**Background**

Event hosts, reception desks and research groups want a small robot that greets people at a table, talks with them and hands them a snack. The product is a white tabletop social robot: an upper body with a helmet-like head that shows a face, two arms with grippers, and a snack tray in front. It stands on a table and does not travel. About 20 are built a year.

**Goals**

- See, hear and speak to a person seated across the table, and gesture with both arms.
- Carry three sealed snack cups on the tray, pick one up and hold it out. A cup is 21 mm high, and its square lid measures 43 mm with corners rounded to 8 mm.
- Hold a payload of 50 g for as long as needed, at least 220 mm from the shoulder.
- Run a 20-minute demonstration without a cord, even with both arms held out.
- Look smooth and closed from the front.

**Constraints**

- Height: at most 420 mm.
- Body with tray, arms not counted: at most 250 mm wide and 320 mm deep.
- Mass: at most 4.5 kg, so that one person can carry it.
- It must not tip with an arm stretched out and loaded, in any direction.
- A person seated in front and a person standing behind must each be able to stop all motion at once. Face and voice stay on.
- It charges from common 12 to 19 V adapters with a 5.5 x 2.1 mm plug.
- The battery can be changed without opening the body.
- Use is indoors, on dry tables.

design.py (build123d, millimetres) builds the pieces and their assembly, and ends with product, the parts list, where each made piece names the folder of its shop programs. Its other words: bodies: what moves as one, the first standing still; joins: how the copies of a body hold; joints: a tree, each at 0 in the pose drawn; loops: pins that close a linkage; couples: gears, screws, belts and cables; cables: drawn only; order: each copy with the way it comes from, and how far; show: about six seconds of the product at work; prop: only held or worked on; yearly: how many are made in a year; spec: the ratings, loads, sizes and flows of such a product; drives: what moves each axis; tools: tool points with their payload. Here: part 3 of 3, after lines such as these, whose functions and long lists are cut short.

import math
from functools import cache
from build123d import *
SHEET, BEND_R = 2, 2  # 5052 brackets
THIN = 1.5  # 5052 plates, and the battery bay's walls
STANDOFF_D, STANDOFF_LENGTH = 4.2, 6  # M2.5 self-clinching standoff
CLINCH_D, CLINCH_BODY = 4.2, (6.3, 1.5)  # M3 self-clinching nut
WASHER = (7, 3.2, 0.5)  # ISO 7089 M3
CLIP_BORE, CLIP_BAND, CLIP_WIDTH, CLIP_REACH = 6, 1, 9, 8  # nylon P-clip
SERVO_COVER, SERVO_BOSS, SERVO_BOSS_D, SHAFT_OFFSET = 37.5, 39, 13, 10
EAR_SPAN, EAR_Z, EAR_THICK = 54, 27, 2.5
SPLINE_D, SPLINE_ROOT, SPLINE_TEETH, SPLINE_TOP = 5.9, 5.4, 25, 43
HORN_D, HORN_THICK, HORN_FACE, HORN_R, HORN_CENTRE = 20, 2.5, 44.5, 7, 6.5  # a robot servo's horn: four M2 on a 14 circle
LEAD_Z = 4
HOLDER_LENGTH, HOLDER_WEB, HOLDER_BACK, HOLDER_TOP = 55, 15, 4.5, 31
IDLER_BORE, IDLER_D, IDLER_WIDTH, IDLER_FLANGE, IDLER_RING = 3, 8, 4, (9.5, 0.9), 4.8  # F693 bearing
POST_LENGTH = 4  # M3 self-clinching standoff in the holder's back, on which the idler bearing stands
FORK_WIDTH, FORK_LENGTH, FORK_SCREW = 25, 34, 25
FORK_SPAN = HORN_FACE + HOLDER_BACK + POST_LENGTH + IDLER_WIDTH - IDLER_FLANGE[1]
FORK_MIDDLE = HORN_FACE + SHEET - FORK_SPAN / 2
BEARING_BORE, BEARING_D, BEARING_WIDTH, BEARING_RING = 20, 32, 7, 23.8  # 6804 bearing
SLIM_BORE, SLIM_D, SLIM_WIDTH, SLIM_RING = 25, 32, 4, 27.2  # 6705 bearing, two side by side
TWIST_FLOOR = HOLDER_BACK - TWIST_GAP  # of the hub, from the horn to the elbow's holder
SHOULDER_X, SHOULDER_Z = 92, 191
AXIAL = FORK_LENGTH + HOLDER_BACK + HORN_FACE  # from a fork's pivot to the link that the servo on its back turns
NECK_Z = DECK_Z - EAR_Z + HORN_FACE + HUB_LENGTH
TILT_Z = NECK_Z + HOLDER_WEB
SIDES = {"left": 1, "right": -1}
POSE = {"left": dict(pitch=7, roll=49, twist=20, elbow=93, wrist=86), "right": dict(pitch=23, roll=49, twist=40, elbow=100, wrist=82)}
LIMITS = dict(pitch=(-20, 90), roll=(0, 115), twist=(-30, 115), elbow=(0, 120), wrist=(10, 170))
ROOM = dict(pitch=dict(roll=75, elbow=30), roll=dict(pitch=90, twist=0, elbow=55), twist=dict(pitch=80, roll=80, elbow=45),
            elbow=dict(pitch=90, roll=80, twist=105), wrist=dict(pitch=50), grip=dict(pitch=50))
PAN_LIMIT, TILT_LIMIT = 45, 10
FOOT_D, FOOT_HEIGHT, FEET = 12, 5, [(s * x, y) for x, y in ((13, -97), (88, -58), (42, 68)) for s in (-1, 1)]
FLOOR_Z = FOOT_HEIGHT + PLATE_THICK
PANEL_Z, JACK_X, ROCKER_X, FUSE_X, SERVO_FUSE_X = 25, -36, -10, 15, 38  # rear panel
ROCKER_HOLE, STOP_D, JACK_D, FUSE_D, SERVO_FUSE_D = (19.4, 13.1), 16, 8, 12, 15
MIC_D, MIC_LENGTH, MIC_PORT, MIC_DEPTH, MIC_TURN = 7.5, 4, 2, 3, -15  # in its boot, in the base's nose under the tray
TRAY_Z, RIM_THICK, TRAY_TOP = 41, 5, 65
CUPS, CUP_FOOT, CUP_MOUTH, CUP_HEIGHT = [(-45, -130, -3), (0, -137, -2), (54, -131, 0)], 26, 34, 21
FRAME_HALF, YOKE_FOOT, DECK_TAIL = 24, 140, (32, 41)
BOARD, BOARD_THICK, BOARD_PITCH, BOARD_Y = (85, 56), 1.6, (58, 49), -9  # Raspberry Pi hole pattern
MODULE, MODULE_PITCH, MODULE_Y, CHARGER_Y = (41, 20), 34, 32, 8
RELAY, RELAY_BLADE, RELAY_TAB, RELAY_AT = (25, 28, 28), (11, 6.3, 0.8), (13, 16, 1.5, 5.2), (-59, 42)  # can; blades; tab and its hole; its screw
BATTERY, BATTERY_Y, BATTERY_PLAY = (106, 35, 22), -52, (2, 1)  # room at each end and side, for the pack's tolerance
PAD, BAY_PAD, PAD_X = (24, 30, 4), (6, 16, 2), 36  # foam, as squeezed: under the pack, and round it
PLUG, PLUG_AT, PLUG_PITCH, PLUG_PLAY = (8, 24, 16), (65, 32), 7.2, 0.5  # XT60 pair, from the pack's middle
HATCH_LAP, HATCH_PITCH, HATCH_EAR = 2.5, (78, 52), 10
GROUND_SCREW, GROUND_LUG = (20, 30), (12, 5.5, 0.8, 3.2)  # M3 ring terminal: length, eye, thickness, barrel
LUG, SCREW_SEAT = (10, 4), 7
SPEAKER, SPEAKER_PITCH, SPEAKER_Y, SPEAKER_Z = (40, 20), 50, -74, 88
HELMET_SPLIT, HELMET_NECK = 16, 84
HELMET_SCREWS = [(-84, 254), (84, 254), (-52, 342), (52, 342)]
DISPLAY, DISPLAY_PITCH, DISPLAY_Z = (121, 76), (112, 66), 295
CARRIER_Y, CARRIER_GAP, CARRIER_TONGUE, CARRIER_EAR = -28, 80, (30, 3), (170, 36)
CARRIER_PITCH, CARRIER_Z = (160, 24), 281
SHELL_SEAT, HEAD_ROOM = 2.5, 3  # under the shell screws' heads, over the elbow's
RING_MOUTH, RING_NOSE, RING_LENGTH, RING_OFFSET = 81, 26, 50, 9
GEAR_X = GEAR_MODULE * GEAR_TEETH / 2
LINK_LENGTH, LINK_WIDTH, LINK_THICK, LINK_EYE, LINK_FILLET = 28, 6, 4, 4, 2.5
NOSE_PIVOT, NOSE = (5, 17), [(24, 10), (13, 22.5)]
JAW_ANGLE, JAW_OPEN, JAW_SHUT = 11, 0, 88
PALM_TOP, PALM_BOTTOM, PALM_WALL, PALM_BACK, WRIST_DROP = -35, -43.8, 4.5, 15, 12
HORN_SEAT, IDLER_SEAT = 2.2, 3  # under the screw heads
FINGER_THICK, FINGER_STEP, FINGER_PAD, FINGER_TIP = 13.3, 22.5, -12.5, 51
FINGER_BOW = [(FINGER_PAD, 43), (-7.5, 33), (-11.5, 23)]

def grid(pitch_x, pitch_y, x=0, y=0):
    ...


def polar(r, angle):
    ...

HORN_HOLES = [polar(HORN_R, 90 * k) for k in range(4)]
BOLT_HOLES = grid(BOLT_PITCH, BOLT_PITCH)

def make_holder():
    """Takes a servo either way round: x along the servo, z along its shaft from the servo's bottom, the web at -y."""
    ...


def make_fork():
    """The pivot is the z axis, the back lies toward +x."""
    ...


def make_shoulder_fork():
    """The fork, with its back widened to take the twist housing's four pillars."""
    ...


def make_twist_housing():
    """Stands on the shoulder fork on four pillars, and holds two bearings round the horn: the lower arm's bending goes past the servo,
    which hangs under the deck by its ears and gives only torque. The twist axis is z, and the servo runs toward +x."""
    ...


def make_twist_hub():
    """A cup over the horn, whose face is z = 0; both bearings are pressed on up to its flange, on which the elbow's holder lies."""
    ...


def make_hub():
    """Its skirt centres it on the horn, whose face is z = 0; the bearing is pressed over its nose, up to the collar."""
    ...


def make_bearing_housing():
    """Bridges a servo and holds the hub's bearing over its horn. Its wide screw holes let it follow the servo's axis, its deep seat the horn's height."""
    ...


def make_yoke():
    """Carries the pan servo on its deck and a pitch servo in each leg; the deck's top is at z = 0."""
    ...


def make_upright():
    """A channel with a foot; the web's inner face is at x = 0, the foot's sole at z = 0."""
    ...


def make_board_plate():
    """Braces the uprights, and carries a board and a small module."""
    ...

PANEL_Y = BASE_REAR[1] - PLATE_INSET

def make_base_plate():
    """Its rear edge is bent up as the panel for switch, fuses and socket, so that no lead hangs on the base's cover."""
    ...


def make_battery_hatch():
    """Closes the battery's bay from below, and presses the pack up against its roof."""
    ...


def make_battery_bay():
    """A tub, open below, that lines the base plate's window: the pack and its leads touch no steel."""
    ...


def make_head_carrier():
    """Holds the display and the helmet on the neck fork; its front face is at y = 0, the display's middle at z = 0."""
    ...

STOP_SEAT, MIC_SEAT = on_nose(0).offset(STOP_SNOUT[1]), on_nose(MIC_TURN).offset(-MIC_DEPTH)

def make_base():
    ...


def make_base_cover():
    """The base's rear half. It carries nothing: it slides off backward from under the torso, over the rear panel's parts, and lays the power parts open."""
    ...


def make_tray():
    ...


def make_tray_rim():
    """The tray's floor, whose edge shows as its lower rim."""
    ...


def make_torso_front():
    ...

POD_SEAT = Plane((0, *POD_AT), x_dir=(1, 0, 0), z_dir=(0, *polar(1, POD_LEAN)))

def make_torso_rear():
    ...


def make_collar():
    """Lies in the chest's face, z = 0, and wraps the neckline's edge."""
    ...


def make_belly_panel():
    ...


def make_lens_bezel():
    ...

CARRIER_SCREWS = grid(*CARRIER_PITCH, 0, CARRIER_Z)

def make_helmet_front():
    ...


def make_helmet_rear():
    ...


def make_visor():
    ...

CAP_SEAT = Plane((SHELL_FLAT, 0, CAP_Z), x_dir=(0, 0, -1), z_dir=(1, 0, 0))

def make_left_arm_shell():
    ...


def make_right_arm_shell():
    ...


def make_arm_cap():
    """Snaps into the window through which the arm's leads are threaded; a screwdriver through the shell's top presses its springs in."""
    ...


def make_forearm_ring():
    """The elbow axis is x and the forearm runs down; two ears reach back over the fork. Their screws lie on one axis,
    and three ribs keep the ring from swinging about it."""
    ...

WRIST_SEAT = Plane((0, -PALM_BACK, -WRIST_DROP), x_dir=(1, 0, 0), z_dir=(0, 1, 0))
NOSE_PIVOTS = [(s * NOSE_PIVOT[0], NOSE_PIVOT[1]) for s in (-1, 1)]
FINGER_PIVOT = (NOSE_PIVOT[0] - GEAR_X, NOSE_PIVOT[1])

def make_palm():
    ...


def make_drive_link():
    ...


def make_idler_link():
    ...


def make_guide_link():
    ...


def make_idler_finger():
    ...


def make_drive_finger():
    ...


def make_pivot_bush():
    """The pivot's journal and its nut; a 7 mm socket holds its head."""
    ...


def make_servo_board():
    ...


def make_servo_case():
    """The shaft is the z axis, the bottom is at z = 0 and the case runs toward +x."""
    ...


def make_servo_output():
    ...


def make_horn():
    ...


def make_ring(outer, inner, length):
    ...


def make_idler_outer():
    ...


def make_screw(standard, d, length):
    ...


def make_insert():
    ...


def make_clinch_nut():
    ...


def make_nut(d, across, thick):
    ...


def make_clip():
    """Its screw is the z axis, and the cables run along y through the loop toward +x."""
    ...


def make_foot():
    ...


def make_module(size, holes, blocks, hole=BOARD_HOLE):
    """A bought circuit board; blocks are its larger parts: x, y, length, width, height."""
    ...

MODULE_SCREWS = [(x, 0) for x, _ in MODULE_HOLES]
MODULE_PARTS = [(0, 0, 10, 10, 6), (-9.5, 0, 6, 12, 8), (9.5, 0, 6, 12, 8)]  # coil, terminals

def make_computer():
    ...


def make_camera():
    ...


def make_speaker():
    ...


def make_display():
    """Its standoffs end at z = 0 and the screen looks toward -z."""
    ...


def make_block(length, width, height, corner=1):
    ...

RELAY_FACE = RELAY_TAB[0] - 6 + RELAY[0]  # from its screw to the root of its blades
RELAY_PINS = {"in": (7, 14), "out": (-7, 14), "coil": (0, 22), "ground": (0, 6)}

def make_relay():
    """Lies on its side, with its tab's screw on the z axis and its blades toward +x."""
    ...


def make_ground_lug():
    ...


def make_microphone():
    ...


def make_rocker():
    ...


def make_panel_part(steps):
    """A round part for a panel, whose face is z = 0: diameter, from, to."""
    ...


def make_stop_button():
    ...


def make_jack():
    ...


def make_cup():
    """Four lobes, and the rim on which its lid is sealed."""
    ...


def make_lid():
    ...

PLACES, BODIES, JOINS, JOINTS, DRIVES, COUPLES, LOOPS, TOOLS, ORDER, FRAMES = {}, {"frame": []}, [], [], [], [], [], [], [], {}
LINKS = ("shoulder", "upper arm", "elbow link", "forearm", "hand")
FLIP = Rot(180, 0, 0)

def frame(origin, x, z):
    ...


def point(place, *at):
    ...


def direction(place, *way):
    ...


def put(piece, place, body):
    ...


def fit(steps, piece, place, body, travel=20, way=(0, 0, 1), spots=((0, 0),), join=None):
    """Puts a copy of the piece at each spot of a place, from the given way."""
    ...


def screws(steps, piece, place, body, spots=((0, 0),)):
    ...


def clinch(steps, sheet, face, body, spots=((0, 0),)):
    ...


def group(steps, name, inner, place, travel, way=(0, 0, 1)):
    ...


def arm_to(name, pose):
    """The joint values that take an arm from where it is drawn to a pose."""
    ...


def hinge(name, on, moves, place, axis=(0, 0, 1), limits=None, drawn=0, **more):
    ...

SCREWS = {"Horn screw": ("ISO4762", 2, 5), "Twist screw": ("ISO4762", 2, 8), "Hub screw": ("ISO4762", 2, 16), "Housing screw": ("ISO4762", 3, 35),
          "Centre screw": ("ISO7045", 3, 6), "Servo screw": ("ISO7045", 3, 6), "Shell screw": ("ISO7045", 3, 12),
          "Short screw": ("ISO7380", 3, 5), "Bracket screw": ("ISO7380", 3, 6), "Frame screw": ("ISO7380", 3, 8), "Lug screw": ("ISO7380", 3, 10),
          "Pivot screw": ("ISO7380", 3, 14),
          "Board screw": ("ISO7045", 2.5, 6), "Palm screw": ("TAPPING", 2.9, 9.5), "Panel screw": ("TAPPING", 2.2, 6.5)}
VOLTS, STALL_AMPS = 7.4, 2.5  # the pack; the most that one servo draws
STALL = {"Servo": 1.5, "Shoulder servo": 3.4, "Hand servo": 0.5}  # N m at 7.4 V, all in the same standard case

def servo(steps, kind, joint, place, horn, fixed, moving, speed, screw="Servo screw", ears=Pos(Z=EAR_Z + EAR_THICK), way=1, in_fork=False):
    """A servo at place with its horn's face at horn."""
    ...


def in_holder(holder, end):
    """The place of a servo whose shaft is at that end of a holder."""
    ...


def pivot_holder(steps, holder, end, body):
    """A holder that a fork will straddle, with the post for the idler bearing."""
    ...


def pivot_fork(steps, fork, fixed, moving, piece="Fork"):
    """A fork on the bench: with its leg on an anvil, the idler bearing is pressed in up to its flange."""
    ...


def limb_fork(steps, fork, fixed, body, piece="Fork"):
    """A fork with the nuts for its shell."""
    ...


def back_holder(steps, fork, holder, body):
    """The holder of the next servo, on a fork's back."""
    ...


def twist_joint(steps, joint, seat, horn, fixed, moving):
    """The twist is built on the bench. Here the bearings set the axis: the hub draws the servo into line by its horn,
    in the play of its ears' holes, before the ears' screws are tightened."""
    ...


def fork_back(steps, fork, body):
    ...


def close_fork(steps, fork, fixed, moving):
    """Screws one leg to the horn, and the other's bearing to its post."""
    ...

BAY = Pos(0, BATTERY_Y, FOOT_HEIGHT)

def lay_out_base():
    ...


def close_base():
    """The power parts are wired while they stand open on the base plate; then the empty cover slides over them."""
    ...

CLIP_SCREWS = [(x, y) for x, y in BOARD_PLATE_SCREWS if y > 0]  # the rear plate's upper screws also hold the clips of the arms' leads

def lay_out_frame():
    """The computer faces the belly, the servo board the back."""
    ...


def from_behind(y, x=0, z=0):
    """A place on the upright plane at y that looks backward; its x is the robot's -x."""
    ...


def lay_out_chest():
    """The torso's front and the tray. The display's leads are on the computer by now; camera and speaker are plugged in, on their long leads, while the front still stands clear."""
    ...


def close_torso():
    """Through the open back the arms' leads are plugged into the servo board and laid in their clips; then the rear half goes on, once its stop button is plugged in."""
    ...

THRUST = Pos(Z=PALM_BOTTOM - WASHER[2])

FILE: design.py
def pivot(steps, place, body, screw="Pivot screw", seat=PALM_TOP):
    """A bush from below, held by its hexagon and drawn up against the washer under the palm or a finger by a screw from above."""
    fit(steps, "Pivot bush", place * THRUST, body, 8, (0, 0, -1))
    screws(steps, screw, place * Pos(Z=seat), body)


def lay_out_gripper(steps, name, hand):
    body, palm = f"{name} hand", hand * frame((0, -WRIST_DROP, -PALM_BACK), (-1, 0, 0), (0, -1, 0))
    copy = fit(steps, "Palm", palm, body, 10, (0, 1, 0))
    screws(steps, "Horn screw", palm * WRIST_SEAT.location * Pos(Z=HORN_SEAT), body, HORN_HOLES)
    level, down = Pos(Z=-HORN_FACE), (0, 0, -1)
    idler, drive = palm * Pos(GEAR_X, 0) * Rot(Z=JAW_ANGLE), palm * Pos(-GEAR_X, 0) * Rot(Z=180 - JAW_ANGLE)
    fit(steps, "Washer", palm * THRUST, body, 10, down, [(GEAR_X, 0), *NOSE_PIVOTS])
    follower = fit(steps, "Idler link", idler * level, f"{name} idler link", 10, down)
    pivot(steps, idler, body, "Frame screw", PALM_BOTTOM + IDLER_SEAT)
    servo(steps, "Hand servo", f"{name} grip", palm * Pos(-GEAR_X, 0) * FLIP, drive * level * FLIP, body, f"{name} drive link", 90, "Palm screw", Pos(Z=EAR_Z) * FLIP, -1)
    driver = fit(steps, "Drive link", drive * level, f"{name} drive link", 10, down)
    screws(steps, "Horn screw", drive * level * FLIP * Pos(Z=HORN_SEAT), f"{name} drive link", HORN_HOLES)
    hinge(f"{name} grip", body, f"{name} drive link", drive * level, down, (JAW_OPEN, JAW_SHUT), JAW_ANGLE, after=arm_to(name, ROOM["grip"]))
    hinge(f"{name} idler", body, f"{name} idler link", idler * level, down)
    COUPLES.append({"follows": f"{name} idler", "drive": f"{name} grip", "ratio": -1, "between": [follower, driver]})
    reach = polar(LINK_LENGTH, JAW_ANGLE)
    for s, side in ((1, "idler"), (-1, "drive")):
        guide, finger = f"{name} {side} guide", f"{name} {side} finger"
        nose = palm * Pos(s * NOSE_PIVOT[0], NOSE_PIVOT[1]) * Rot(Z=90 - s * (90 - JAW_ANGLE))
        root, knuckle = palm * Pos(s * (GEAR_X + reach[0]), reach[1]), nose * Pos(LINK_LENGTH, 0)
        fit(steps, "Guide link", nose * level, guide, 10, down)
        pivot(steps, nose, body)
        fit(steps, "Washer", root * THRUST, finger, 15, spots=[(0, 0), (s * FINGER_PIVOT[0], FINGER_PIVOT[1])])
        fit(steps, f"{side.capitalize()} finger", root * Pos(Z=PALM_TOP), finger, 15)
        pivot(steps, root, finger)
        pivot(steps, knuckle, finger)
        hinge(guide, body, guide, nose * level)
        hinge(finger, f"{name} {side} link", finger, root * level)
        LOOPS.append({"between": [guide, finger], "at": point(knuckle * level), "axis": direction(palm, 0, 0, 1)})
    TOOLS.append({"on": copy, "at": point(palm, 0, reach[1] + FINGER_BOW[1][1], PALM_TOP - FINGER_THICK / 2), "payload_kg": 0.05})
    FRAMES[f"{name} palm"] = palm


def arm_frames(s, pose):
    shoulder = Pos(s * SHOULDER_X, 0, SHOULDER_Z) * Rot(X=-pose["pitch"])
    upper = shoulder * Pos(Z=-SHAFT_OFFSET) * Rot(Y=-s * pose["roll"])
    link = upper * Pos(0, SHAFT_OFFSET, -AXIAL) * Rot(Z=-s * pose["twist"])
    forearm = link * Pos(0, -2 * SHAFT_OFFSET, -HOLDER_WEB) * Rot(X=-pose["elbow"])
    return shoulder, upper, link, forearm, forearm * Pos(0, -SHAFT_OFFSET, -AXIAL) * Rot(Z=s * pose["wrist"])


def lay_out_arm(name, s):
    pose, bodies = POSE[name], [f"{name} {link}" for link in LINKS]
    FRAMES.update(zip(bodies, arm_frames(s, pose)))
    shoulder, upper, link, forearm, hand = (FRAMES[body] for body in bodies)
    axes = ((-1, 0, 0), (0, -s, 0), (0, 0, -s), (-1, 0, 0), (0, 0, s))
    for joint, on, moves, axis in zip(pose, ["frame", *bodies], bodies, axes):
        hinge(f"{name} {joint}", on, moves, FRAMES[moves], axis, LIMITS[joint], pose[joint], after=arm_to(name, ROOM[joint]))
    web = frame((0, -HOLDER_WEB + SHEET, FORK_MIDDLE), (1, 0, 0), (0, 1, 0))
    axial = frame((0, 0, -FORK_LENGTH - HOLDER_BACK), (0, -s, 0), (0, 0, -1))
    horn = Pos(Z=FORK_SPAN / 2 - SHEET)
    roll_fork, elbow_fork = upper * frame((0, 0, 0), (0, 0, -1), (0, -1, 0)), forearm * frame((0, 0, 0), (0, 0, -1), (s, 0, 0))

    holder = shoulder * frame((0, FORK_MIDDLE, 0), (0, 0, -s), (0, -1, 0))
    pivot_holder(ORDER, holder, s, bodies[0])
    screws(ORDER, "Frame screw", holder * web, bodies[0], BOLT_HOLES)
    servo(ORDER, "Shoulder servo", f"{name} roll", in_holder(holder, s), roll_fork * horn, bodies[0], bodies[1], 90, in_fork=True)

    arm = []
    limb_fork(arm, roll_fork, bodies[0], bodies[1], "Shoulder fork")
    twist_joint(arm, f"{name} twist", upper * frame((0, SHAFT_OFFSET, -FORK_LENGTH), (0, -1, 0), (0, 0, -1)), link * FLIP * Pos(Z=-TWIST_FLOOR), bodies[1], bodies[2])
    outward = upper * Rot(Z=90 - 90 * s)
    shell = fit(arm, f"{name.capitalize()} arm shell", outward, bodies[1], 80, (0, 0, -1))
    for k in (-1, 1):
        screws(arm, "Bracket screw", upper * frame((0, k * (FORK_SPAN / 2 + SHELL_SEAT), -FORK_SCREW), (1, 0, 0), (0, k, 0)), bodies[1])

    holder = link * frame((-s * FORK_MIDDLE, -SHAFT_OFFSET, -HOLDER_WEB), (0, -s, 0), (s, 0, 0))
    pivot_holder(arm, holder, s, bodies[2])
    screws(arm, "Twist screw", link * FLIP * Pos(Z=SHEET), bodies[2], HORN_HOLES)
    servo(arm, "Servo", f"{name} elbow", in_holder(holder, s), elbow_fork * horn, bodies[2], bodies[3], 90, in_fork=True)

    steps = []
    limb_fork(steps, elbow_fork, bodies[2], bodies[3])
    back_holder(steps, elbow_fork, forearm * axial, bodies[3])
    servo(steps, "Hand servo", f"{name} wrist", in_holder(forearm * axial, s), hand * FLIP, bodies[3], bodies[4], 120)
    group(arm, f"{name} forearm", steps, forearm, 40, (0, 0, -1))
    close_fork(arm, elbow_fork, bodies[2], bodies[3])
    arm.append({"put": [put("Forearm ring", forearm, bodies[3])], "path": [direction(forearm, 0, 0, -1), direction(forearm, 0, -RING_OFFSET + 2, 0), direction(forearm, 0, 0, -100)]})
    for k in (-1, 1):
        screws(arm, "Bracket screw", forearm * frame((k * (FORK_SPAN / 2 + SHELL_SEAT), 0, -FORK_SCREW), (0, 1, 0), (k, 0, 0)), bodies[3])
    lay_out_gripper(arm, name, hand)
    fit(arm, "Arm cap", outward * CAP_SEAT.location, bodies[1], 15, join=(shell, "snap"))
    group(ORDER, f"{name} arm", arm, shoulder, 45, (s, 0, 0))
    close_fork(ORDER, roll_fork, bodies[0], bodies[1])


def lay_out_head():
    holder = frame((-FORK_MIDDLE, 0, TILT_Z), (0, 1, 0), (1, 0, 0))
    fork = frame((0, -SHAFT_OFFSET, TILT_Z), (0, 0, 1), (1, 0, 0))
    hinge("pan", "frame", "neck", Pos(Z=NECK_Z), limits=(-PAN_LIMIT, PAN_LIMIT))
    hinge("tilt", "neck", "head", fork, limits=(-TILT_LIMIT, TILT_LIMIT))
    pivot_holder(ORDER, holder, -1, "neck")
    screws(ORDER, "Frame screw", Pos(Z=NECK_Z + SHEET), "neck", BOLT_HOLES)
    servo(ORDER, "Servo", "tilt", in_holder(holder, -1), fork * Pos(Z=FORK_SPAN / 2 - SHEET), "neck", "head", 45, in_fork=True)

    steps, inner = [], []
    carrier = fit(steps, "Head carrier", Pos(0, CARRIER_Y, DISPLAY_Z), "head")
    clinch(steps, carrier, Pos(0, -SHAFT_OFFSET, TILT_Z + FORK_LENGTH + SHEET), "head", BOLT_HOLES)
    pivot_fork(inner, fork, "neck", "head")
    group(steps, "neck fork", inner, fork, 20, (-1, 0, 0))
    fork_back(steps, fork, "head")
    fit(steps, "Display", from_behind(CARRIER_Y, 0, DISPLAY_Z), "head", 15, (0, 0, -1))
    screws(steps, "Board screw", from_behind(CARRIER_Y + SHEET, 0, DISPLAY_Z), "head", grid(*DISPLAY_PITCH))
    group(ORDER, "face", steps, Pos(), 45)
    close_fork(ORDER, fork, "neck", "head")


def close_helmet():
    steps = []
    front = fit(steps, "Helmet front", Pos(), "head")
    fit(steps, "Insert", from_behind(CARRIER_Y), "head", 10, spots=CARRIER_SCREWS, join=(front, "press"))
    fit(steps, "Insert", from_behind(HELMET_SPLIT), "head", 10, spots=HELMET_SCREWS, join=(front, "press"))
    fit(steps, "Visor", Pos(), "head", 30, (0, -1, 0), join=(front, "glue"))
    group(ORDER, "helmet front", steps, Pos(), 70, (0, -1, 0))
    clip = from_behind(CARRIER_Y + SHEET) * Pos(*CARRIER_SCREWS[0])
    fit(ORDER, "Cable clip", clip, "head", 10)
    screws(ORDER, "Frame screw", clip * Pos(Z=2 * CLIP_BAND), "head")
    screws(ORDER, "Frame screw", from_behind(CARRIER_Y + SHEET), "head", CARRIER_SCREWS[1:])
    fit(ORDER, "Helmet rear", Pos(), "head", 70, (0, 1, 0))
    fit(ORDER, "Shell screw", from_behind(HELMET_SPLIT + SCREW_SEAT), "head", 60, spots=HELMET_SCREWS)

def lay_out_battery():
    """The pack goes in last, from below: its plug is joined outside, on the slack of the robot's lead, and laid in its pocket."""
    steps = []
    fit(ORDER, "Battery plug", BAY * Pos(*PLUG_AT), "frame", 25, (0, 0, -1))
    fit(ORDER, "Battery", BAY * Pos(0, BATTERY_PLAY[1], PAD[2]), "frame", 35, (0, 0, -1))
    hatch = fit(steps, "Battery hatch", BAY, "frame")
    fit(steps, "Battery pad", BAY, "frame", spots=[(-PAD_X, 0), (PAD_X, 0)], join=(hatch, "glue"))
    group(ORDER, "hatch", steps, BAY, 15, (0, 0, -1))
    screws(ORDER, "Short screw", BAY * Pos(Z=-THIN) * FLIP, "frame", grid(*HATCH_PITCH))


def lay_out_snacks():
    for (x, y, turn), body in zip(CUPS, ("frame", "frame", "snack")):
        place = Pos(x, y, TRAY_TOP) * Rot(Z=turn)
        unit = [put("Jelly cup", place, body), put("Cup lid", place * Pos(Z=CUP_HEIGHT), body)]
        ORDER.append({"put": unit, "from": [0, -1, 0], "travel": 60})
        if body == "frame":
            JOINS.append([unit[0], "Tray-1", "rests"])


lay_out_base()
lay_out_frame()
close_base()
lay_out_head()
lay_out_chest()
for arm_name, arm_side in SIDES.items():
    lay_out_arm(arm_name, arm_side)
close_torso()
close_helmet()
lay_out_battery()
lay_out_snacks()


CABLES = []
LEAD_D, SIGNAL_D, THIN_D, LANE = 2, 1.6, 1, 2.2  # servo lead, 0.5 mm2 wire or thin cable, sensor wire; pitch in a bundle
POWER_D, LOGIC_D = 3.4, 2  # silicone wire, 2.5 and 1 mm2
ORANGE, RED, BLACK = "#c8642a plastic", "#c0282e plastic", "black plastic"
CLIP_LOOP = CLIP_BORE / 2 + CLIP_BAND
ARM_JOINTS = ("pitch", "roll", "twist", "elbow", "wrist", "grip")
SOCKET_X, SOCKET_PITCH, SOCKET_TOP = 42, 7, 21
PIN, LOGIC_PIN = 2.54, 3.96  # pitch of the small sockets, and of the logic's
INLET_Y, INLET_HEIGHT = -11.5, 4  # the pins of the servo board's XT60, which opens downward, and their height over the board
SOCKETS = {**{f"{name} {joint}": (-s * SOCKET_X, SOCKET_PITCH * (2.5 - k)) for name, s in SIDES.items() for k, joint in enumerate(ARM_JOINTS)},
           "logic": (-19, SOCKET_TOP), "pan": (-7.5, SOCKET_TOP), "tilt": (2.5, SOCKET_TOP), "computer": (13, SOCKET_TOP), "stop": (22, SOCKET_TOP), "coil": (12, -11)}


def run(body, *corners, s=1, shift=(0, 0, 0), place=None):
    """Corners of a cable's way, in the coordinates of the link that holds them; s = -1 mirrors them."""
    place = place or FRAMES.get(body, Pos())
    return [(body, (place * Pos(s * (x + shift[0]), y + shift[1], z + shift[2])).position) for x, y, z in corners]


def lay(d, finish, *runs):
    """A cable from corner to corner, each one rounded as widely as its neighbours allow."""
    corners = [corner for part in runs for corner in part]
    legs = [b - a for (_, a), (_, b) in zip(corners, corners[1:])]
    shares = [leg.length / (1 if k in (0, len(legs) - 1) else 2) for k, leg in enumerate(legs)]
    through = [(*corners[0], legs[0])]
    for k, (body, corner) in enumerate(corners[1:-1]):
        reach = min(shares[k : k + 2])
        through += [(body, corner + leg.normalized() * way * reach, leg) for way, leg in zip((-1, 1), legs[k : k + 2])]
    through.append((*corners[-1], legs[-1]))
    through = [spot for k, spot in enumerate(through) if k == 0 or (spot[1] - through[k - 1][1]).length > 0.5]
    CABLES.append({"d": d, "finish": finish, "through": [[body, [round(v, 2) for v in at], [round(v, 3) for v in way.normalized()]] for body, at, way in through]})


def socket(name, rise, pin=0):
    x, y = SOCKETS[name]
    return run("frame", (x + pin, y, BOARD_THICK), (x + pin, y, rise), place=FRAMES["Servo board"])


def outlet(joint, body, straight=8):
    return run(body, (-SHAFT_OFFSET - straight, 0, LEAD_Z), (-SHAFT_OFFSET, 0, LEAD_Z), place=FRAMES[f"{joint} servo"])


def wire_arm(name, s):
    """The leads pass a clip over the servo board, then hang in a loop that the arm draws out through the armhole."""
    shoulder, upper, link, forearm, hand = (f"{name} {link}" for link in LINKS)
    clip_x, clip_y = CLIP_SCREWS[1][0] + CLIP_REACH, FRAME_HALF + THIN + CLIP_LOOP
    for k, joint in enumerate(ARM_JOINTS):
        lane, rise, (out, up) = LANE * (k - 2), 15 + LANE * k, polar(1.8, 72 * k)
        across = dict(s=s, shift=(0, -lane, 0))
        board = socket(f"{name} {joint}", rise)
        clip = run("frame", (SOCKET_X, 30 + rise, 117), (clip_x, clip_y, 117), (clip_x, clip_y, 130), (clip_x, clip_y, 146), s=s, shift=(out, up, 0))
        loop = clip + run("frame", (59, 20, 146), (59, 18, 82), (59, -24, 82), (55, -26, 148), s=s, shift=(lane, 0, 0))
        armhole = loop + run("frame", (64, -8, 157), (82, -10, 154), **across)
        arm = armhole + run(upper, (-24, -6, -28), (4, -6, -27), (22, -6, -27), (23, 16, -46), (23, -8, -62), (20, -2, -80), **across)
        arm += run(link, (22, 8, -6), (22, 4, -33), s=s, shift=(-lane / 2, lane, 0))
        way = {"pitch": run("frame", (33, 42, 136), (17, 20, 160), (17, 18, 208.5), s=s) + outlet(f"{name} pitch", "frame", 7.5),
               "roll": loop + run("frame", (58, 6, 156), s=s) + outlet(f"{name} roll", shoulder, 16),
               "twist": armhole + run(upper, (-25, -4, -32), (-22.5, 14, -39), (-17, 28, -39), s=s) + outlet(f"{name} twist", upper),
               "elbow": arm + run(link, (0, -12, -31), (-14.5, -37, -31), s=s) + outlet(f"{name} elbow", link, 7),
               "wrist": arm + run(forearm, (16, 25, -28), (-17, 25, -40), (-17, -27, -42.5), s=s) + outlet(f"{name} wrist", forearm, 7.5),
               "grip": arm + run(forearm, (20, 20, -33), (26, -3, -44), (27, 16, -56), (20, 0, -68), s=s)
               + run(hand, (-1, -10, 8), (-30, -8, 10), place=FRAMES[f"{name} palm"]) + outlet(f"{name} grip", hand, 10)}
        lay(LEAD_D, ORANGE, board, way[joint])


def wire_head():
    lay(LEAD_D, ORANGE, socket("pan", 17), run("frame", (4, 46, 148), (0, -20, 150)), outlet("pan", "frame", 10))
    lay(LEAD_D, ORANGE, socket("tilt", 19), run("frame", (-1, 49, 150), (-26, -30, 150), (-26, -32, 174), (10, -30, 172), (10, -28, 216)),
        run("neck", (-22, -26.5, 228), (-25, -26.5, 255)), outlet("tilt", "neck", 6.5))
    clip = (CARRIER_PITCH[0] / 2 - CLIP_REACH, CARRIER_Y + SHEET + CLIP_LOOP, 0)
    for x in (0, LANE):  # the display's supply
        lay(SIGNAL_D, RED, run("frame", (-10.5, 39.6, 131), (-10.5, 56, 131), (46, 44, 152), (54, 24, 167), (54, -16, 167), (70, -19, 169), (71, -31, 184), (60, -39, 198), (72, -38, 204), (68, -32, 223), shift=(x, 0, 0)),
            run("head", (22, -22, 224), (22, -22, 245), shift=(x, 0, 0)), run("head", (x - 1.1, -1.2, 243), (x - 1.1, -1.2, 300), shift=clip), run("head", (52, -12, 320), (22, -12, 320), (22, -25, 320), shift=(x, 0, 0)))
    lay(LEAD_D, BLACK, run("frame", (-6, -34.6, 61.5), (-6, -52, 61.5), (44, -55, 68), (45, -48, 140), (47, -16, 163), (72, -17, 164), (73, -34, 182), (66, -38, 202), (44, -36, 221)),
        run("head", (17, -27, 223), (19, -26, 246)), run("head", (0, 1.2, 243), (0, 1.2, 300), shift=clip), run("head", (52, -8, 320), (16, -8, 320), (16, -25, 320)))  # its video cable


def wire_base():
    """All ends are on the base plate and its rear panel, none on the cover. The leads to the battery's plug lie in a loop, so that it can be drawn out."""
    (x, front, signal), rear = point(BAY, PLUG_AT[0], PLUG_AT[1] - PLUG[1] / 2, PLUG[2] / 2), BATTERY_Y + PLUG_AT[1] + PLUG[1] / 2
    end, plus, minus = BATTERY[0] / 2, signal + PLUG_PITCH / 2, signal - PLUG_PITCH / 2
    pin, inlet, pins = point(FRAMES["Servo board"], -PLUG_PITCH / 2, INLET_Y, BOARD_THICK + INLET_HEIGHT)  # plus; minus is at -pin
    blade = {name: point(Pos(*RELAY_AT, FLOOR_Z), RELAY_FACE + RELAY_BLADE[0], y, z) for name, (y, z) in RELAY_PINS.items()}
    top, lug = FOOT_HEIGHT + STANDOFF_LENGTH + BOARD_THICK + MODULE_PARTS[1][4], (GROUND_SCREW[0] - GROUND_LUG[0], GROUND_SCREW[1], FLOOR_Z + GROUND_LUG[3] / 2)
    stop = [[point(STOP_SEAT.location, side * 2.5, 0, depth) for depth in (-30, -44)] for side in (1, -1)]
    jack, rocker, fuse, servo_fuse = (PANEL_Y - depth for depth in (13, 17, 30, 40))  # their terminals
    for d, finish, *corners in (
        (POWER_D, RED, (end, -56, 20), (x, -56, plus), (x, front, plus)),  # battery to its plug
        (POWER_D, BLACK, (end, -56, 12), (x, -56, minus), (x, front, minus)),
        (THIN_D, BLACK, (end, -56, 16), (x, -56, signal), (x, front, signal)),
        (POWER_D, RED, (x, rear, plus), (x, 56, plus), (56, 56, 38), (58, 28, 38), (SERVO_FUSE_X, 26, PANEL_Z), (SERVO_FUSE_X, servo_fuse, PANEL_Z)),  # plug to servo fuse
        (POWER_D, RED, (SERVO_FUSE_X - 2, 48, 17.8), (24, 48, 14), (22, 70, 11), (-2, 70, 11), (-3, 49, 20.5), blade["in"]),  # servo fuse to relay
        (POWER_D, RED, blade["out"], (pin, inlet, 20.5), (pin, inlet, pins)),  # relay to servo board
        (POWER_D, BLACK, (x, rear, minus), (x, 48, minus), (44, 60, 9), (32, 40, 9), (-pin, 41, 12), (-pin, 41, 36), (-pin, inlet, 50), (-pin, inlet, pins)),  # plug to servo board
        (POWER_D, RED, (35, servo_fuse + 1, PANEL_Z), (FUSE_X, 35, PANEL_Z), (FUSE_X, fuse, PANEL_Z)),  # on to the logic fuse, ahead of the servo fuse
        (LOGIC_D, RED, (9, 55, PANEL_Z), (-8, 51, PANEL_Z), (-8, rocker, PANEL_Z)),  # logic fuse to main switch
        (LOGIC_D, RED, (-12, rocker, 26), (-12, 48, 26), (-12, 20, 34), (10, 20, 34), (11, 42, 34), (7, 43, 62), (6, 56, 84), (11, 56, 124), (11, 39.6, 124)),  # main switch to logic converter
        (SIGNAL_D, RED, *stop[1], (-5, -80, 37), (-6, -20, 37), (-18, 30, 40), (-8, 42, 40), (-8, 42, 28.5), blade["coil"]),  # front stop button to the relay's coil
        (SIGNAL_D, RED, (-35, jack, PANEL_Z), (-35, 59, PANEL_Z), (-35, 59, 37), (-16, 30, 36), (-9.5, 11, 36), (-9.5, 11, top)),  # charge socket to charger
        (SIGNAL_D, BLACK, (-37, jack, PANEL_Z), (-37, 59, PANEL_Z), (-37, 59, 37), (-18, 30, 36), (-11.5, 5, 36), (-11.5, 5, top)),
        (SIGNAL_D, RED, (9.5, 8, top), (9.5, 8, 39), (20, 20, 39), (FUSE_X, 55, 40), (FUSE_X, 55, 31)),  # charger to logic fuse
        (SIGNAL_D, BLACK, (10.5, 13, top), (10.5, 13, 38), (-pin - 2.6, inlet, 39), (-pin - 2.6, inlet, pins)),  # and to ground
        (THIN_D, BLACK, (x, rear, signal), (x, 50, signal), (50, 50, 13), (48, 29, 16), (22, 29, 16), (22, 3, 28), (9.5, 3, 28), (9.5, 3, top)),  # thermistor to charger
        (SIGNAL_D, BLACK, lug, (-pin, lug[1], lug[2]), (-pin, inlet - 2.6, 40), (-pin, inlet - 2.6, pins)),  # base plate to ground
    ):
        lay(d, finish, run("frame", *corners))
    lay(SIGNAL_D, RED, socket("coil", 22, -PIN / 2), run("frame", (-9.5, 41, 56), (-9.5, 37, 41), (0, 14, 41), (5, -80, 37), *stop[0][::-1]))  # servo board to front stop button
    lay(SIGNAL_D, BLACK, socket("coil", 22, PIN / 2), run("frame", (-12.5, 41, 56), (-12.5, 42, 40), (-1, 47, 36), (-1, 46, 28), (-8, 42, 12.5), blade["ground"]))  # the coil's return to its transistor
    lay(THIN_D, BLACK, socket("logic", 14, LOGIC_PIN), run("frame", (6, 44, 120), (6, 44, 122), (6, 39.6, 122)))  # the logic converter's enable line
    for finish, side in ((RED, 1), (BLACK, -1)):
        lay(LOGIC_D, finish, socket("logic", 24, LOGIC_PIN * (side - 1) / 2), run("frame", (9.5, 53, 129), (9.5, 39.6, 129), shift=(-1.5 * side, 0, 0)))  # logic converter's input to the controller, and its return
        mic = [point(MIC_SEAT.location, 0, 0, -MIC_LENGTH - straight) for straight in (0, 10)]
        lay(THIN_D, finish, run("frame", *mic, (-32, -86, 36), (-12, -35, 36), (-12, -35, 53), (-11, -57, 54), (-9.5, -58, 127), (-9.5, -39.6, 127), shift=(side, 0, 0)))  # microphone


def wire_torso():
    """The leads of camera, speaker and rear stop button lie in service loops: the torso's front can stand 150 off, its rear 110, and stay connected."""
    lay(SIGNAL_D, BLACK, socket("computer", 20), run("frame", (-15, 50, 144), (-15, -54, 144), (-15, -54, 110.5), (-15, -40.1, 110.5)))  # servo board to computer, four cores
    lay(LEAD_D, BLACK, run("frame", (0, -69.4, 103), (0, -62, 103), (26, -62, 103), (26, -60, 74), (56, -56, 74), (56, -56, 126), (82, -32, 122), (80, -39, 85), (52.5, -39, 85)))  # camera, USB
    for finish, side in ((RED, 1), (BLACK, -1)):
        pair = dict(shift=(1.1 * side, 0, 0))
        lay(LOGIC_D, finish, run("frame", (-9.5, 39.6, 124), (-9.5, 47, 124), (-21, 46, 142), (-21, -50, 142), (-21, -50, 110.5), (-21, -40.1, 110.5), **pair))  # 5 V to the computer
        lay(SIGNAL_D, finish, run("frame", (0, -37.6, 127), (0, -50, 127), (0, -50, 110.5), (0, -40.1, 110.5), **pair))  # amplifier to computer: 5 V; ground and I2S
        lay(SIGNAL_D, finish, run("frame", (-11, -69, SPEAKER_Z), (-11, -62, SPEAKER_Z), (-36, -58, 72), (-76, -38, 76), (-78, -38, 122), (-40, -62, 130), (9.5, -66, 127), (9.5, -39.6, 127), shift=(0.8 * side, 0, 0.8 * side)))  # speaker
        tail = [point(POD_SEAT.location, -1.1 * side, 0, depth) for depth in (-36, -30)]
        lay(SIGNAL_D, RED, socket("stop", 30, side * PIN / 2), run("frame", (-26, 62, 72), (28, 62, 72), (28, 66, 108), shift=(0, 1.1 * side, 0)), run("frame", *tail))  # rear stop button


for arm_name, arm_side in SIDES.items():
    wire_arm(arm_name, arm_side)
wire_head()
wire_base()
wire_torso()

RAISED = dict(pitch=88, roll=58.5, twist=70, elbow=105, wrist=86)
OVER_CUP = dict(pitch=88, roll=58.5, twist=97, elbow=118.5, wrist=86)
ROUND_CUP = dict(pitch=74.6, roll=58.7, twist=99.5, elbow=112.8, wrist=73.7)
ON_CUP = dict(pitch=75.8, roll=60.1, twist=100.9, elbow=113.9, wrist=73.4)  # the fingers' bows press on two opposite corners of the rim
WAVE_IN, WAVE_OUT = dict(pitch=70, roll=70, twist=10, elbow=75, wrist=40), dict(pitch=80, roll=90, twist=-10, elbow=85, wrist=125)
CUP_LIFT, CUP_SWING, JAW_ROUND_CUP, JAW_ON_CUP = 14, 28, 24, 32.1
TWIST_AXIS = arm_frames(1, ON_CUP)[2]
JOINTS.append({"name": "snack", "type": "turn-slide", "on": "frame", "moves": "snack", "loose": True, "after": {"left roll": 30}, "axis": [0, 0, 1], "range": {"slide": [0, CUP_LIFT], "turn": [0, CUP_SWING]},
               "at": point(TWIST_AXIS), "about": direction(TWIST_AXIS, 0, 0, 1)})
HELD_OUT = {**ON_CUP, "twist": ON_CUP["twist"] - CUP_SWING}

SHOW = [{"move": {**arm_to("left", RAISED), "left grip": JAW_ROUND_CUP - JAW_ANGLE, "pan": 30, "tilt": TILT_LIMIT}, "seconds": 1.4},
        {"move": arm_to("left", OVER_CUP), "seconds": 0.7},
        {"move": arm_to("left", ROUND_CUP), "seconds": 0.5},
        {"move": {**arm_to("left", ON_CUP), "left grip": JAW_ON_CUP - JAW_ANGLE}, "seconds": 0.4},
        {"move": {**arm_to("left", HELD_OUT), "snack.turn": CUP_SWING, **arm_to("right", WAVE_IN), "right grip": 70, "pan": -25, "tilt": -6}, "seconds": 1.4},
        {"move": {**arm_to("right", WAVE_OUT), "right grip": 0, "pan": 10, "tilt": 4}, "seconds": 1.2},
        {"move": {**arm_to("right", WAVE_IN), "right grip": 70, "pan": 0, "tilt": 0}, "seconds": 1.2}]


def copies(piece, shape):
    return [place * shape for place in PLACES[piece]]


def tapped(d, pitch, spots, top, bottom, male=False):
    return [{"male": male, "d": d, "pitch": pitch, "from": [x, y, top], "to": [x, y, bottom]} for x, y in spots]


if __name__ == "__main__":
    servo_case, servo_output = make_servo_case(), make_servo_output()
    assembly = Compound(children=[
        *copies("Base", make_base()),  # Base
        *copies("Base cover", make_base_cover()),  # Base cover
        *copies("Base plate", make_base_plate()),  # Base plate
        *copies("Battery hatch", make_battery_hatch()),  # Battery hatch
        *copies("Battery bay", make_battery_bay()),  # Battery bay
        *copies("Upright", make_upright()),  # Upright
        *copies("Board plate", make_board_plate()),  # Board plate
        *copies("Servo board", make_servo_board()),  # Servo board
        *copies("Yoke", make_yoke()),  # Yoke
        *copies("Bearing housing", make_bearing_housing()),  # Bearing housing
        *copies("Hub", make_hub()),  # Hub
        *copies("Holder", make_holder()),  # Holder
        *copies("Fork", make_fork()),  # Fork
        *copies("Shoulder fork", make_shoulder_fork()),  # Shoulder fork
        *copies("Twist housing", make_twist_housing()),  # Twist housing
        *copies("Twist hub", make_twist_hub()),  # Twist hub
        *copies("Torso front", make_torso_front()),  # Torso front
        *copies("Torso rear", make_torso_rear()),  # Torso rear
        *copies("Collar", make_collar()),  # Collar
        *copies("Belly panel", make_belly_panel()),  # Belly panel
        *copies("Lens bezel", make_lens_bezel()),  # Lens bezel
        *copies("Tray", make_tray()),  # Tray
        *copies("Tray rim", make_tray_rim()),  # Tray rim
        *copies("Head carrier", make_head_carrier()),  # Head carrier
        *copies("Helmet front", make_helmet_front()),  # Helmet front
        *copies("Helmet rear", make_helmet_rear()),  # Helmet rear
        *copies("Visor", make_visor()),  # Visor
        *copies("Left arm shell", make_left_arm_shell()),  # Left arm shell
        *copies("Right arm shell", make_right_arm_shell()),  # Right arm shell
        *copies("Arm cap", make_arm_cap()),  # Arm cap
        *copies("Forearm ring", make_forearm_ring()),  # Forearm ring
        *copies("Palm", make_palm()),  # Palm
        *copies("Drive link", make_drive_link()),  # Drive link
        *copies("Idler link", make_idler_link()),  # Idler link
        *copies("Guide link", make_guide_link()),  # Guide link
        *copies("Drive finger", make_drive_finger()),  # Drive finger
        *copies("Idler finger", make_idler_finger()),  # Idler finger
        *copies("Pivot bush", make_pivot_bush()),  # Pivot bush
        *copies("Shoulder servo case", servo_case),  # Shoulder servo case
        *copies("Shoulder servo output", servo_output),  # Shoulder servo output
        *copies("Servo case", servo_case),  # Servo case
        *copies("Servo output", servo_output),  # Servo output
        *copies("Hand servo case", servo_case),  # Hand servo case
        *copies("Hand servo output", servo_output),  # Hand servo output
        *copies("Horn", make_horn()),  # Horn
        *copies("Bearing inner ring", make_ring(BEARING_RING, BEARING_BORE, BEARING_WIDTH)),  # Bearing inner ring
        *copies("Bearing outer ring", make_ring(BEARING_D, BEARING_RING + 0.4, BEARING_WIDTH)),  # Bearing outer ring
        *copies("Twist inner ring", make_ring(SLIM_RING, SLIM_BORE, SLIM_WIDTH)),  # Twist inner ring
        *copies("Twist outer ring", make_ring(SLIM_D, SLIM_RING + 0.4, SLIM_WIDTH)),  # Twist outer ring
        *copies("Idler inner ring", make_ring(IDLER_RING, IDLER_BORE, IDLER_WIDTH)),  # Idler inner ring
        *copies("Idler outer ring", make_idler_outer()),  # Idler outer ring
        *copies("Battery", make_block(*BATTERY, 3)),  # Battery
        *copies("Battery pad", make_block(*PAD)),  # Battery pad
        *copies("Bay pad", make_block(*BAY_PAD)),  # Bay pad
        *copies("Relay", make_relay()),  # Relay
        *copies("Charger", make_module(MODULE, MODULE_SCREWS, MODULE_PARTS)),  # Charger
        *copies("Logic converter", make_module(MODULE, MODULE_SCREWS, MODULE_PARTS)),  # Logic converter
        *copies("Amplifier", make_module(MODULE, MODULE_SCREWS, MODULE_PARTS)),  # Amplifier
        *copies("Computer", make_computer()),  # Computer
        *copies("Display", make_display()),  # Display
        *copies("Camera", make_camera()),  # Camera
        *copies("Speaker", make_speaker()),  # Speaker
        *copies("Microphone", make_microphone()),  # Microphone
        *copies("Main switch", make_rocker()),  # Main switch
        *copies("Stop button", make_stop_button()),  # Stop button
        *copies("Stop nut", make_nut(STOP_D, 19, 3)),  # Stop nut
        *copies("Charge socket", make_jack()),  # Charge socket
        *copies("Socket nut", make_nut(JACK_D, 11, 2)),  # Socket nut
        *copies("Fuse holder", make_panel_part([(6, -30, -24), (FUSE_D, -24, 0), (15, 0, 3), (11, 3, 9)])),  # Fuse holder
        *copies("Fuse nut", make_nut(FUSE_D, 14, 3)),  # Fuse nut
        *copies("Servo fuse holder", make_panel_part([(6, -40, -34), (SERVO_FUSE_D, -34, 0), (18, 0, 3), (14, 3, 12)])),  # Servo fuse holder
        *copies("Servo fuse nut", make_nut(SERVO_FUSE_D, 18, 3)),  # Servo fuse nut
        *copies("Battery plug", make_block(*PLUG)),  # Battery plug
        *copies("Cable clip", make_clip()),  # Cable clip
        *copies("Washer", make_ring(*WASHER)),  # Washer
        *copies("Ground lug", make_ground_lug()),  # Ground lug
        *copies("Foot", make_foot()),  # Foot
        *copies("Insert", make_insert()),  # Insert
        *copies("Clinch nut", make_clinch_nut()),  # Clinch nut
        *copies("Standoff", make_ring(STANDOFF_D, 2.5, STANDOFF_LENGTH)),  # Standoff
        *copies("Idler post", make_ring(CLINCH_D, 3, POST_LENGTH)),  # Idler post
        *copies("Jelly cup", make_cup()),  # Jelly cup
        *copies("Cup lid", make_lid()),  # Cup lid
        *copies("Horn screw", make_screw(*SCREWS["Horn screw"])),  # Horn screw
        *copies("Twist screw", make_screw(*SCREWS["Twist screw"])),  # Twist screw
        *copies("Hub screw", make_screw(*SCREWS["Hub screw"])),  # Hub screw
        *copies("Housing screw", make_screw(*SCREWS["Housing screw"])),  # Housing screw
        *copies("Centre screw", make_screw(*SCREWS["Centre screw"])),  # Centre screw
        *copies("Servo screw", make_screw(*SCREWS["Servo screw"])),  # Servo screw
        *copies("Shell screw", make_screw(*SCREWS["Shell screw"])),  # Shell screw
        *copies("Short screw", make_screw(*SCREWS["Short screw"])),  # Short screw
        *copies("Bracket screw", make_screw(*SCREWS["Bracket screw"])),  # Bracket screw
        *copies("Frame screw", make_screw(*SCREWS["Frame screw"])),  # Frame screw
        *copies("Lug screw", make_screw(*SCREWS["Lug screw"])),  # Lug screw
        *copies("Pivot screw", make_screw(*SCREWS["Pivot screw"])),  # Pivot screw
        *copies("Board screw", make_screw(*SCREWS["Board screw"])),  # Board screw
        *copies("Palm screw", make_screw(*SCREWS["Palm screw"])),  # Palm screw
        *copies("Panel screw", make_screw(*SCREWS["Panel screw"])),  # Panel screw
    ])

AXIS = [(0, 0)]
SERVO_NAMES = {kind: f"standard digital servo with soft start, metal gears, two ball bearings, {VOLTS} V (6 to 8.4) {stall} N m" for kind, stall in STALL.items()}

product = {
    "name": "Tabletop social robot",
    "yearly": 20,
    "pieces": {
        "Base": {"folder": "base", "material": "PA12", "finish": "white paint"},
        "Base cover": {"folder": "base_cover", "material": "PA12", "finish": "white paint"},
        "Base plate": {"folder": "base_plate", "material": "steel DC01", "finish": "zinc steel"},
        "Battery hatch": {"folder": "battery_hatch", "material": "aluminium 5052-H32", "finish": "aluminium"},
        "Battery bay": {"folder": "battery_bay", "material": "PA12", "finish": "white plastic"},
        "Upright": {"folder": "upright", "material": "aluminium 5052-H32", "finish": "aluminium"},
        "Board plate": {"folder": "board_plate", "material": "aluminium 5052-H32", "finish": "aluminium"},
        "Servo board": {"folder": "servo_board", "material": "FR4", "finish": "green"},
        "Yoke": {"folder": "yoke", "material": "aluminium 5052-H32", "finish": "black anodised"},
        "Bearing housing": {"folder": "bearing_housing", "material": "aluminium 6061-T6", "finish": "black anodised"},
        "Hub": {"folder": "hub", "material": "aluminium 6061-T6", "finish": "black anodised"},
        "Holder": {"folder": "holder", "material": "aluminium 5052-H32", "finish": "aluminium"},
        "Fork": {"folder": "fork", "material": "aluminium 5052-H32", "finish": "aluminium"},
        "Shoulder fork": {"folder": "shoulder_fork", "material": "aluminium 5052-H32", "finish": "aluminium"},
        "Twist housing": {"folder": "twist_housing", "material": "aluminium 6061-T6", "finish": "black anodised"},
        "Twist hub": {"folder": "twist_hub", "material": "aluminium 6061-T6", "finish": "black anodised"},
        "Torso front": {"folder": "torso_front", "material": "PA12", "finish": "white paint", "inside": "black paint"},
        "Torso rear": {"folder": "torso_rear", "material": "PA12", "finish": "white paint", "inside": "black paint"},
        "Collar": {"folder": "collar", "material": "ABS", "finish": "#b4b5b6 plastic"},
        "Belly panel": {"folder": "belly_panel", "material": "PA12", "finish": "#b4b5b6 paint"},
        "Lens bezel": {"folder": "lens_bezel", "material": "ABS", "finish": "black plastic"},
        "Tray": {"folder": "tray", "material": "ABS", "finish": "white plastic"},
        "Tray rim": {"folder": "tray_rim", "material": "ABS", "finish": "#8e9092 plastic"},
        "Head carrier": {"folder": "head_carrier", "material": "aluminium 5052-H32", "finish": "aluminium"},
        "Helmet front": {"folder": "helmet_front", "material": "PA12", "finish": "white paint"},
        "Helmet rear": {"folder": "helmet_rear", "material": "PA12", "finish": "white paint"},
        "Visor": {"folder": "visor", "material": "acrylic", "finish": "#101210 plastic"},
        "Left arm shell": {"folder": "left_arm_shell", "material": "PA12", "finish": "white paint", "inside": "#6c706c paint"},
        "Right arm shell": {"folder": "right_arm_shell", "material": "PA12", "finish": "white paint", "inside": "#6c706c paint"},
        "Arm cap": {"folder": "arm_cap", "material": "PA12", "finish": "#c4c5c6 paint"},
        "Forearm ring": {"folder": "forearm_ring", "material": "PA12", "finish": "white paint", "inside": "#6c706c paint"},
        "Palm": {"folder": "palm", "material": "PA12", "finish": "#a9a9a5 paint"},
        "Drive link": {"folder": "drive_link", "material": "aluminium 6061-T6", "finish": "aluminium"},
        "Idler link": {"folder": "idler_link", "material": "aluminium 6061-T6", "finish": "aluminium"},
        "Guide link": {"folder": "guide_link", "material": "aluminium 6061-T6", "finish": "aluminium"},
        "Drive finger": {"folder": "drive_finger", "material": "ABS", "finish": "#b9b9b6 plastic"},
        "Idler finger": {"folder": "idler_finger", "material": "ABS", "finish": "#b9b9b6 plastic"},
        "Pivot bush": {"folder": "pivot_bush", "material": "brass C360", "finish": "brass"},
        **{f"{kind} case": {"bought": SERVO_NAMES[kind], "finish": "black plastic", "grams": grams} for kind, grams in (("Servo", 56), ("Shoulder servo", 59), ("Hand servo", 42))},
        **{f"{kind} output": {"bought": name, "finish": "brass", "grams": 3, "threads": tapped(3, 0.5, AXIS, SPLINE_TOP, SPLINE_TOP - 7)} for kind, name in SERVO_NAMES.items()},
        "Horn": {"bought": "robot servo disc horn 25T, 20 mm, 4 x M2", "finish": "blackened steel", "material": "aluminium 6061-T6", "grams": 2.4, "threads": tapped(2, 0.4, HORN_HOLES, 0, -HORN_THICK)},
        "Bearing inner ring": {"bought": "BEARING 6804"},
        "Bearing outer ring": {"bought": "BEARING 6804"},
        "Twist inner ring": {"bought": "thin-section ball bearing 6705 25 x 32 x 4", "finish": "steel", "material": "bearing steel 100Cr6", "grams": 3},
        "Twist outer ring": {"bought": "thin-section ball bearing 6705 25 x 32 x 4", "finish": "steel", "material": "bearing steel 100Cr6", "grams": 4},
        "Idler inner ring": {"bought": "flanged ball bearing F693ZZ 3 x 8 x 4", "finish": "steel", "material": "bearing steel 100Cr6", "grams": 0.3},
        "Idler outer ring": {"bought": "flanged ball bearing F693ZZ 3 x 8 x 4", "finish": "steel", "material": "bearing steel 100Cr6", "grams": 0.6},
        "Battery": {"bought": "lithium polymer battery 7.4 V 3300 mAh 25C, with balancing 40 A protection board and thermistor", "finish": "#2850a0 plastic", "grams": 185},
        "Battery pad": {"bought": "self-adhesive foam pad 24 x 30 x 6", "finish": "black rubber", "material": "foam", "grams": 0.5},
        "Bay pad": {"bought": "self-adhesive foam pad 6 x 16 x 3", "finish": "black rubber", "material": "foam", "grams": 0.1},
        "Relay": {"bought": "automotive relay 40 A, normally open, 6 V coil (4 to 10 V) with diode, with mounting tab", "finish": "black plastic", "grams": 34},
        "Charger": {"bought": "lithium charger module 8.4 V 2 A, from 10 to 24 V, with input fuse, reverse diode and thermistor input", "finish": "#1c5a30 plastic", "grams": 9},
        "Logic converter": {"bought": "buck-boost converter module 5 V 6 A, from 4 to 12 V, with heat sink and enable input (output off and 50 uA when low)", "finish": "#1c3c8a plastic", "grams": 14},
        "Amplifier": {"bought": "I2S audio module 5 V, 3 W amplifier and microphone input", "finish": "#1c3c8a plastic", "grams": 4},
        "Computer": {"bought": "Raspberry Pi 4 single-board computer 5 V with heat sink", "finish": "#1c7a3a plastic", "grams": 48},
        "Display": {"bought": "5 inch HDMI display module 800 x 480, 5 V", "finish": "black plastic", "grams": 105, "threads": tapped(2.5, 0.45, grid(*DISPLAY_PITCH), 0, -5.5)},
        "Camera": {"bought": "USB camera module 5 V, 34 x 20, with a 140 degree wide-angle lens, sharp from 40 mm", "finish": "black plastic", "grams": 5},
        "Speaker": {"bought": "speaker 40 x 20, 4 ohm 3 W, with a gasket on its rim", "finish": "black plastic", "grams": 9},
        "Microphone": {"bought": "electret microphone in a rubber boot 7.5 x 4", "finish": "black rubber", "material": "rubber", "grams": 0.4},
        "Main switch": {"bought": "rocker switch 21 x 15, 20 A 12 V DC", "finish": "black plastic", "grams": 4},
        "Stop button": {"bought": "latching stop button 16 mm, normally closed, 1 A 24 V DC", "finish": "red plastic", "grams": 14, "threads": tapped(STOP_D, 1, AXIS, 0, -12, True)},
        "Stop nut": {"bought": "panel nut M16 x 1", "finish": "steel", "grams": 2.5, "threads": tapped(STOP_D, 1, AXIS, 3, 0)},
        "Charge socket": {"bought": "JACK 5.5x2.1"},
        "Socket nut": {"bought": "panel nut M8 x 1", "finish": "steel", "grams": 0.8, "threads": tapped(JACK_D, 1, AXIS, 2, 0)},
        "Fuse holder": {"bought": "panel fuse holder 5 x 20, 10 A, with 6.3 A slow fuse", "finish": "black plastic", "grams": 6, "threads": tapped(FUSE_D, 1, AXIS, 0, -12, True)},
        "Fuse nut": {"bought": "panel nut M12 x 1", "finish": "black plastic", "grams": 0.4, "threads": tapped(FUSE_D, 1, AXIS, 3, 0)},
        "Servo fuse holder": {"bought": "panel fuse holder 6.3 x 32, 30 A, with 30 A slow fuse", "finish": "black plastic", "grams": 12, "threads": tapped(SERVO_FUSE_D, 1, AXIS, 0, -12, True)},
        "Servo fuse nut": {"bought": "panel nut M15 x 1", "finish": "black plastic", "grams": 0.5, "threads": tapped(SERVO_FUSE_D, 1, AXIS, 3, 0)},
        "Ground lug": {"bought": "crimp ring terminal M3", "finish": "steel", "material": "copper", "grams": 0.5},
        "Battery plug": {"bought": "XT60I plug and socket 60 A, with a signal pin", "finish": "yellow plastic", "grams": 7},
        "Cable clip": {"bought": "nylon P-clip 6 mm", "finish": "black plastic", "material": "PA6", "grams": 0.5},
        "Foot": {"bought": f"FOOT {FOOT_D}x{FOOT_HEIGHT}"},
        "Washer": {"bought": "ISO7089 M3"},
        "Insert": {"bought": "INSERT M3x6"},
        "Clinch nut": {"bought": "CLINCH M3"},
        "Standoff": {"bought": "STANDOFF M2.5x6"},
        "Idler post": {"bought": f"STANDOFF M3x{POST_LENGTH}"},
        "Jelly cup": {"bought": "jelly cup 20 g", "finish": "#e6c21e plastic", "material": "PP", "grams": 20, "prop": True},
        "Cup lid": {"bought": "jelly cup 20 g", "finish": "#f4eed2 plastic", "material": "PP", "grams": 0.5, "prop": True},
        **{name: {"bought": f"{standard} {'' if standard == 'TAPPING' else 'M'}{d}x{length}"} for name, (standard, d, length) in SCREWS.items()},
        "Horn screw": {"bought": "ISO4762 M2x5", "finish": "stainless steel"},
        "Pivot screw": {"bought": "ISO7380 M3x14", "finish": "stainless steel"},
    },
    "bodies": BODIES,
    # The gripper's teeth and bushes are greased. Machine screws have a nylon locking patch, which their names leave out
    "joins": JOINS,
    # The ranges are the controller's, which also keeps arms, head and body apart where several axes move at once.
    "joints": JOINTS,
    "loops": LOOPS,
    "couples": COUPLES,
    "drives": DRIVES,
    "tools": TOOLS,

    # Battery rail, 7.4 V (6.6 to 8.4) 40 A: protected pack > XT60I plug > both fuses. All that carries the servos' current, or has no fuse before it, is 2.5 mm2 wire.
    #   Charging: socket (any 12 to 19 V adapter, 24 W) > charger, with its own fuse and reverse diode > logic fuse > pack. The plug's third pin brings it the pack's thermistor.
    #   The base plate is on ground.
    # Servo rail, the pack's voltage, 35 A at the peak (14 x 2.5 A): 30 A slow fuse > 40 A relay > XT60 of the servo board > a 2 A resettable fuse for each lead.
    #   The relay's coil (0.2 A): logic fuse > main switch > servo board > rear stop button > front stop button > coil > the board's transistor. Each of them cuts all 14 drives.
    #   Each lead returns through a 30 milliohm shunt (75 mV at stall), which the controller reads 100 times a second. Over 1.5 A for 0.3 s, or over 0.6 A as a mean
    #   of 10 s, it stops the move and backs that joint off until the current falls; if it has not fallen in 0.5 s more, it drops the relay. A gripper shuts until it draws 0.5 A.
    #   Pan, tilt, and each arm's pitch, roll, twist, elbow, wrist and grip: a three-core lead (pulse, plus, ground; 0.34 mm2) from a keyed socket and a channel of
    #   the pulse driver. Elbow, wrist and grip have extension leads, which are joined behind the arm's cap. Both arms held out level draw about 3 A.
    #   Each servo holds its own motor driver and potentiometer; there are no brakes and no fan. When the rail drops the controller stops the pulses
    #   until the computer asks for them again; then each servo's soft start takes it slowly from where it has sunk.
    # Logic rail, 7.4 V 6.3 A, ahead of the relay: logic fuse > main switch > logic converter, and the 3.3 V regulator of the servo board's controller.
    #   The controller measures the pack, and at 6.8 V has the computer park the arms and shut down. Then, or after 60 s at the latest, it drops the relay's coil and the
    #   converter's enable line and sleeps: 0.1 mA in all, until the main switch is turned off and on. A four-core cable carries its serial line and the rail's state.
    # 5 V rail, 6 A: logic converter > computer (3 A) and display (0.6 A, video by HDMI). The computer feeds the camera (USB, 0.25 A) and the amplifier
    #   (I2S, 1.25 A at the peak), which has two wires each to the speaker and the microphone: 5.1 A in all.
    "cables": CABLES,
    "order": ORDER,
    "show": SHOW,
    "spec": {"grams": 3200, "volts": VOLTS},
}
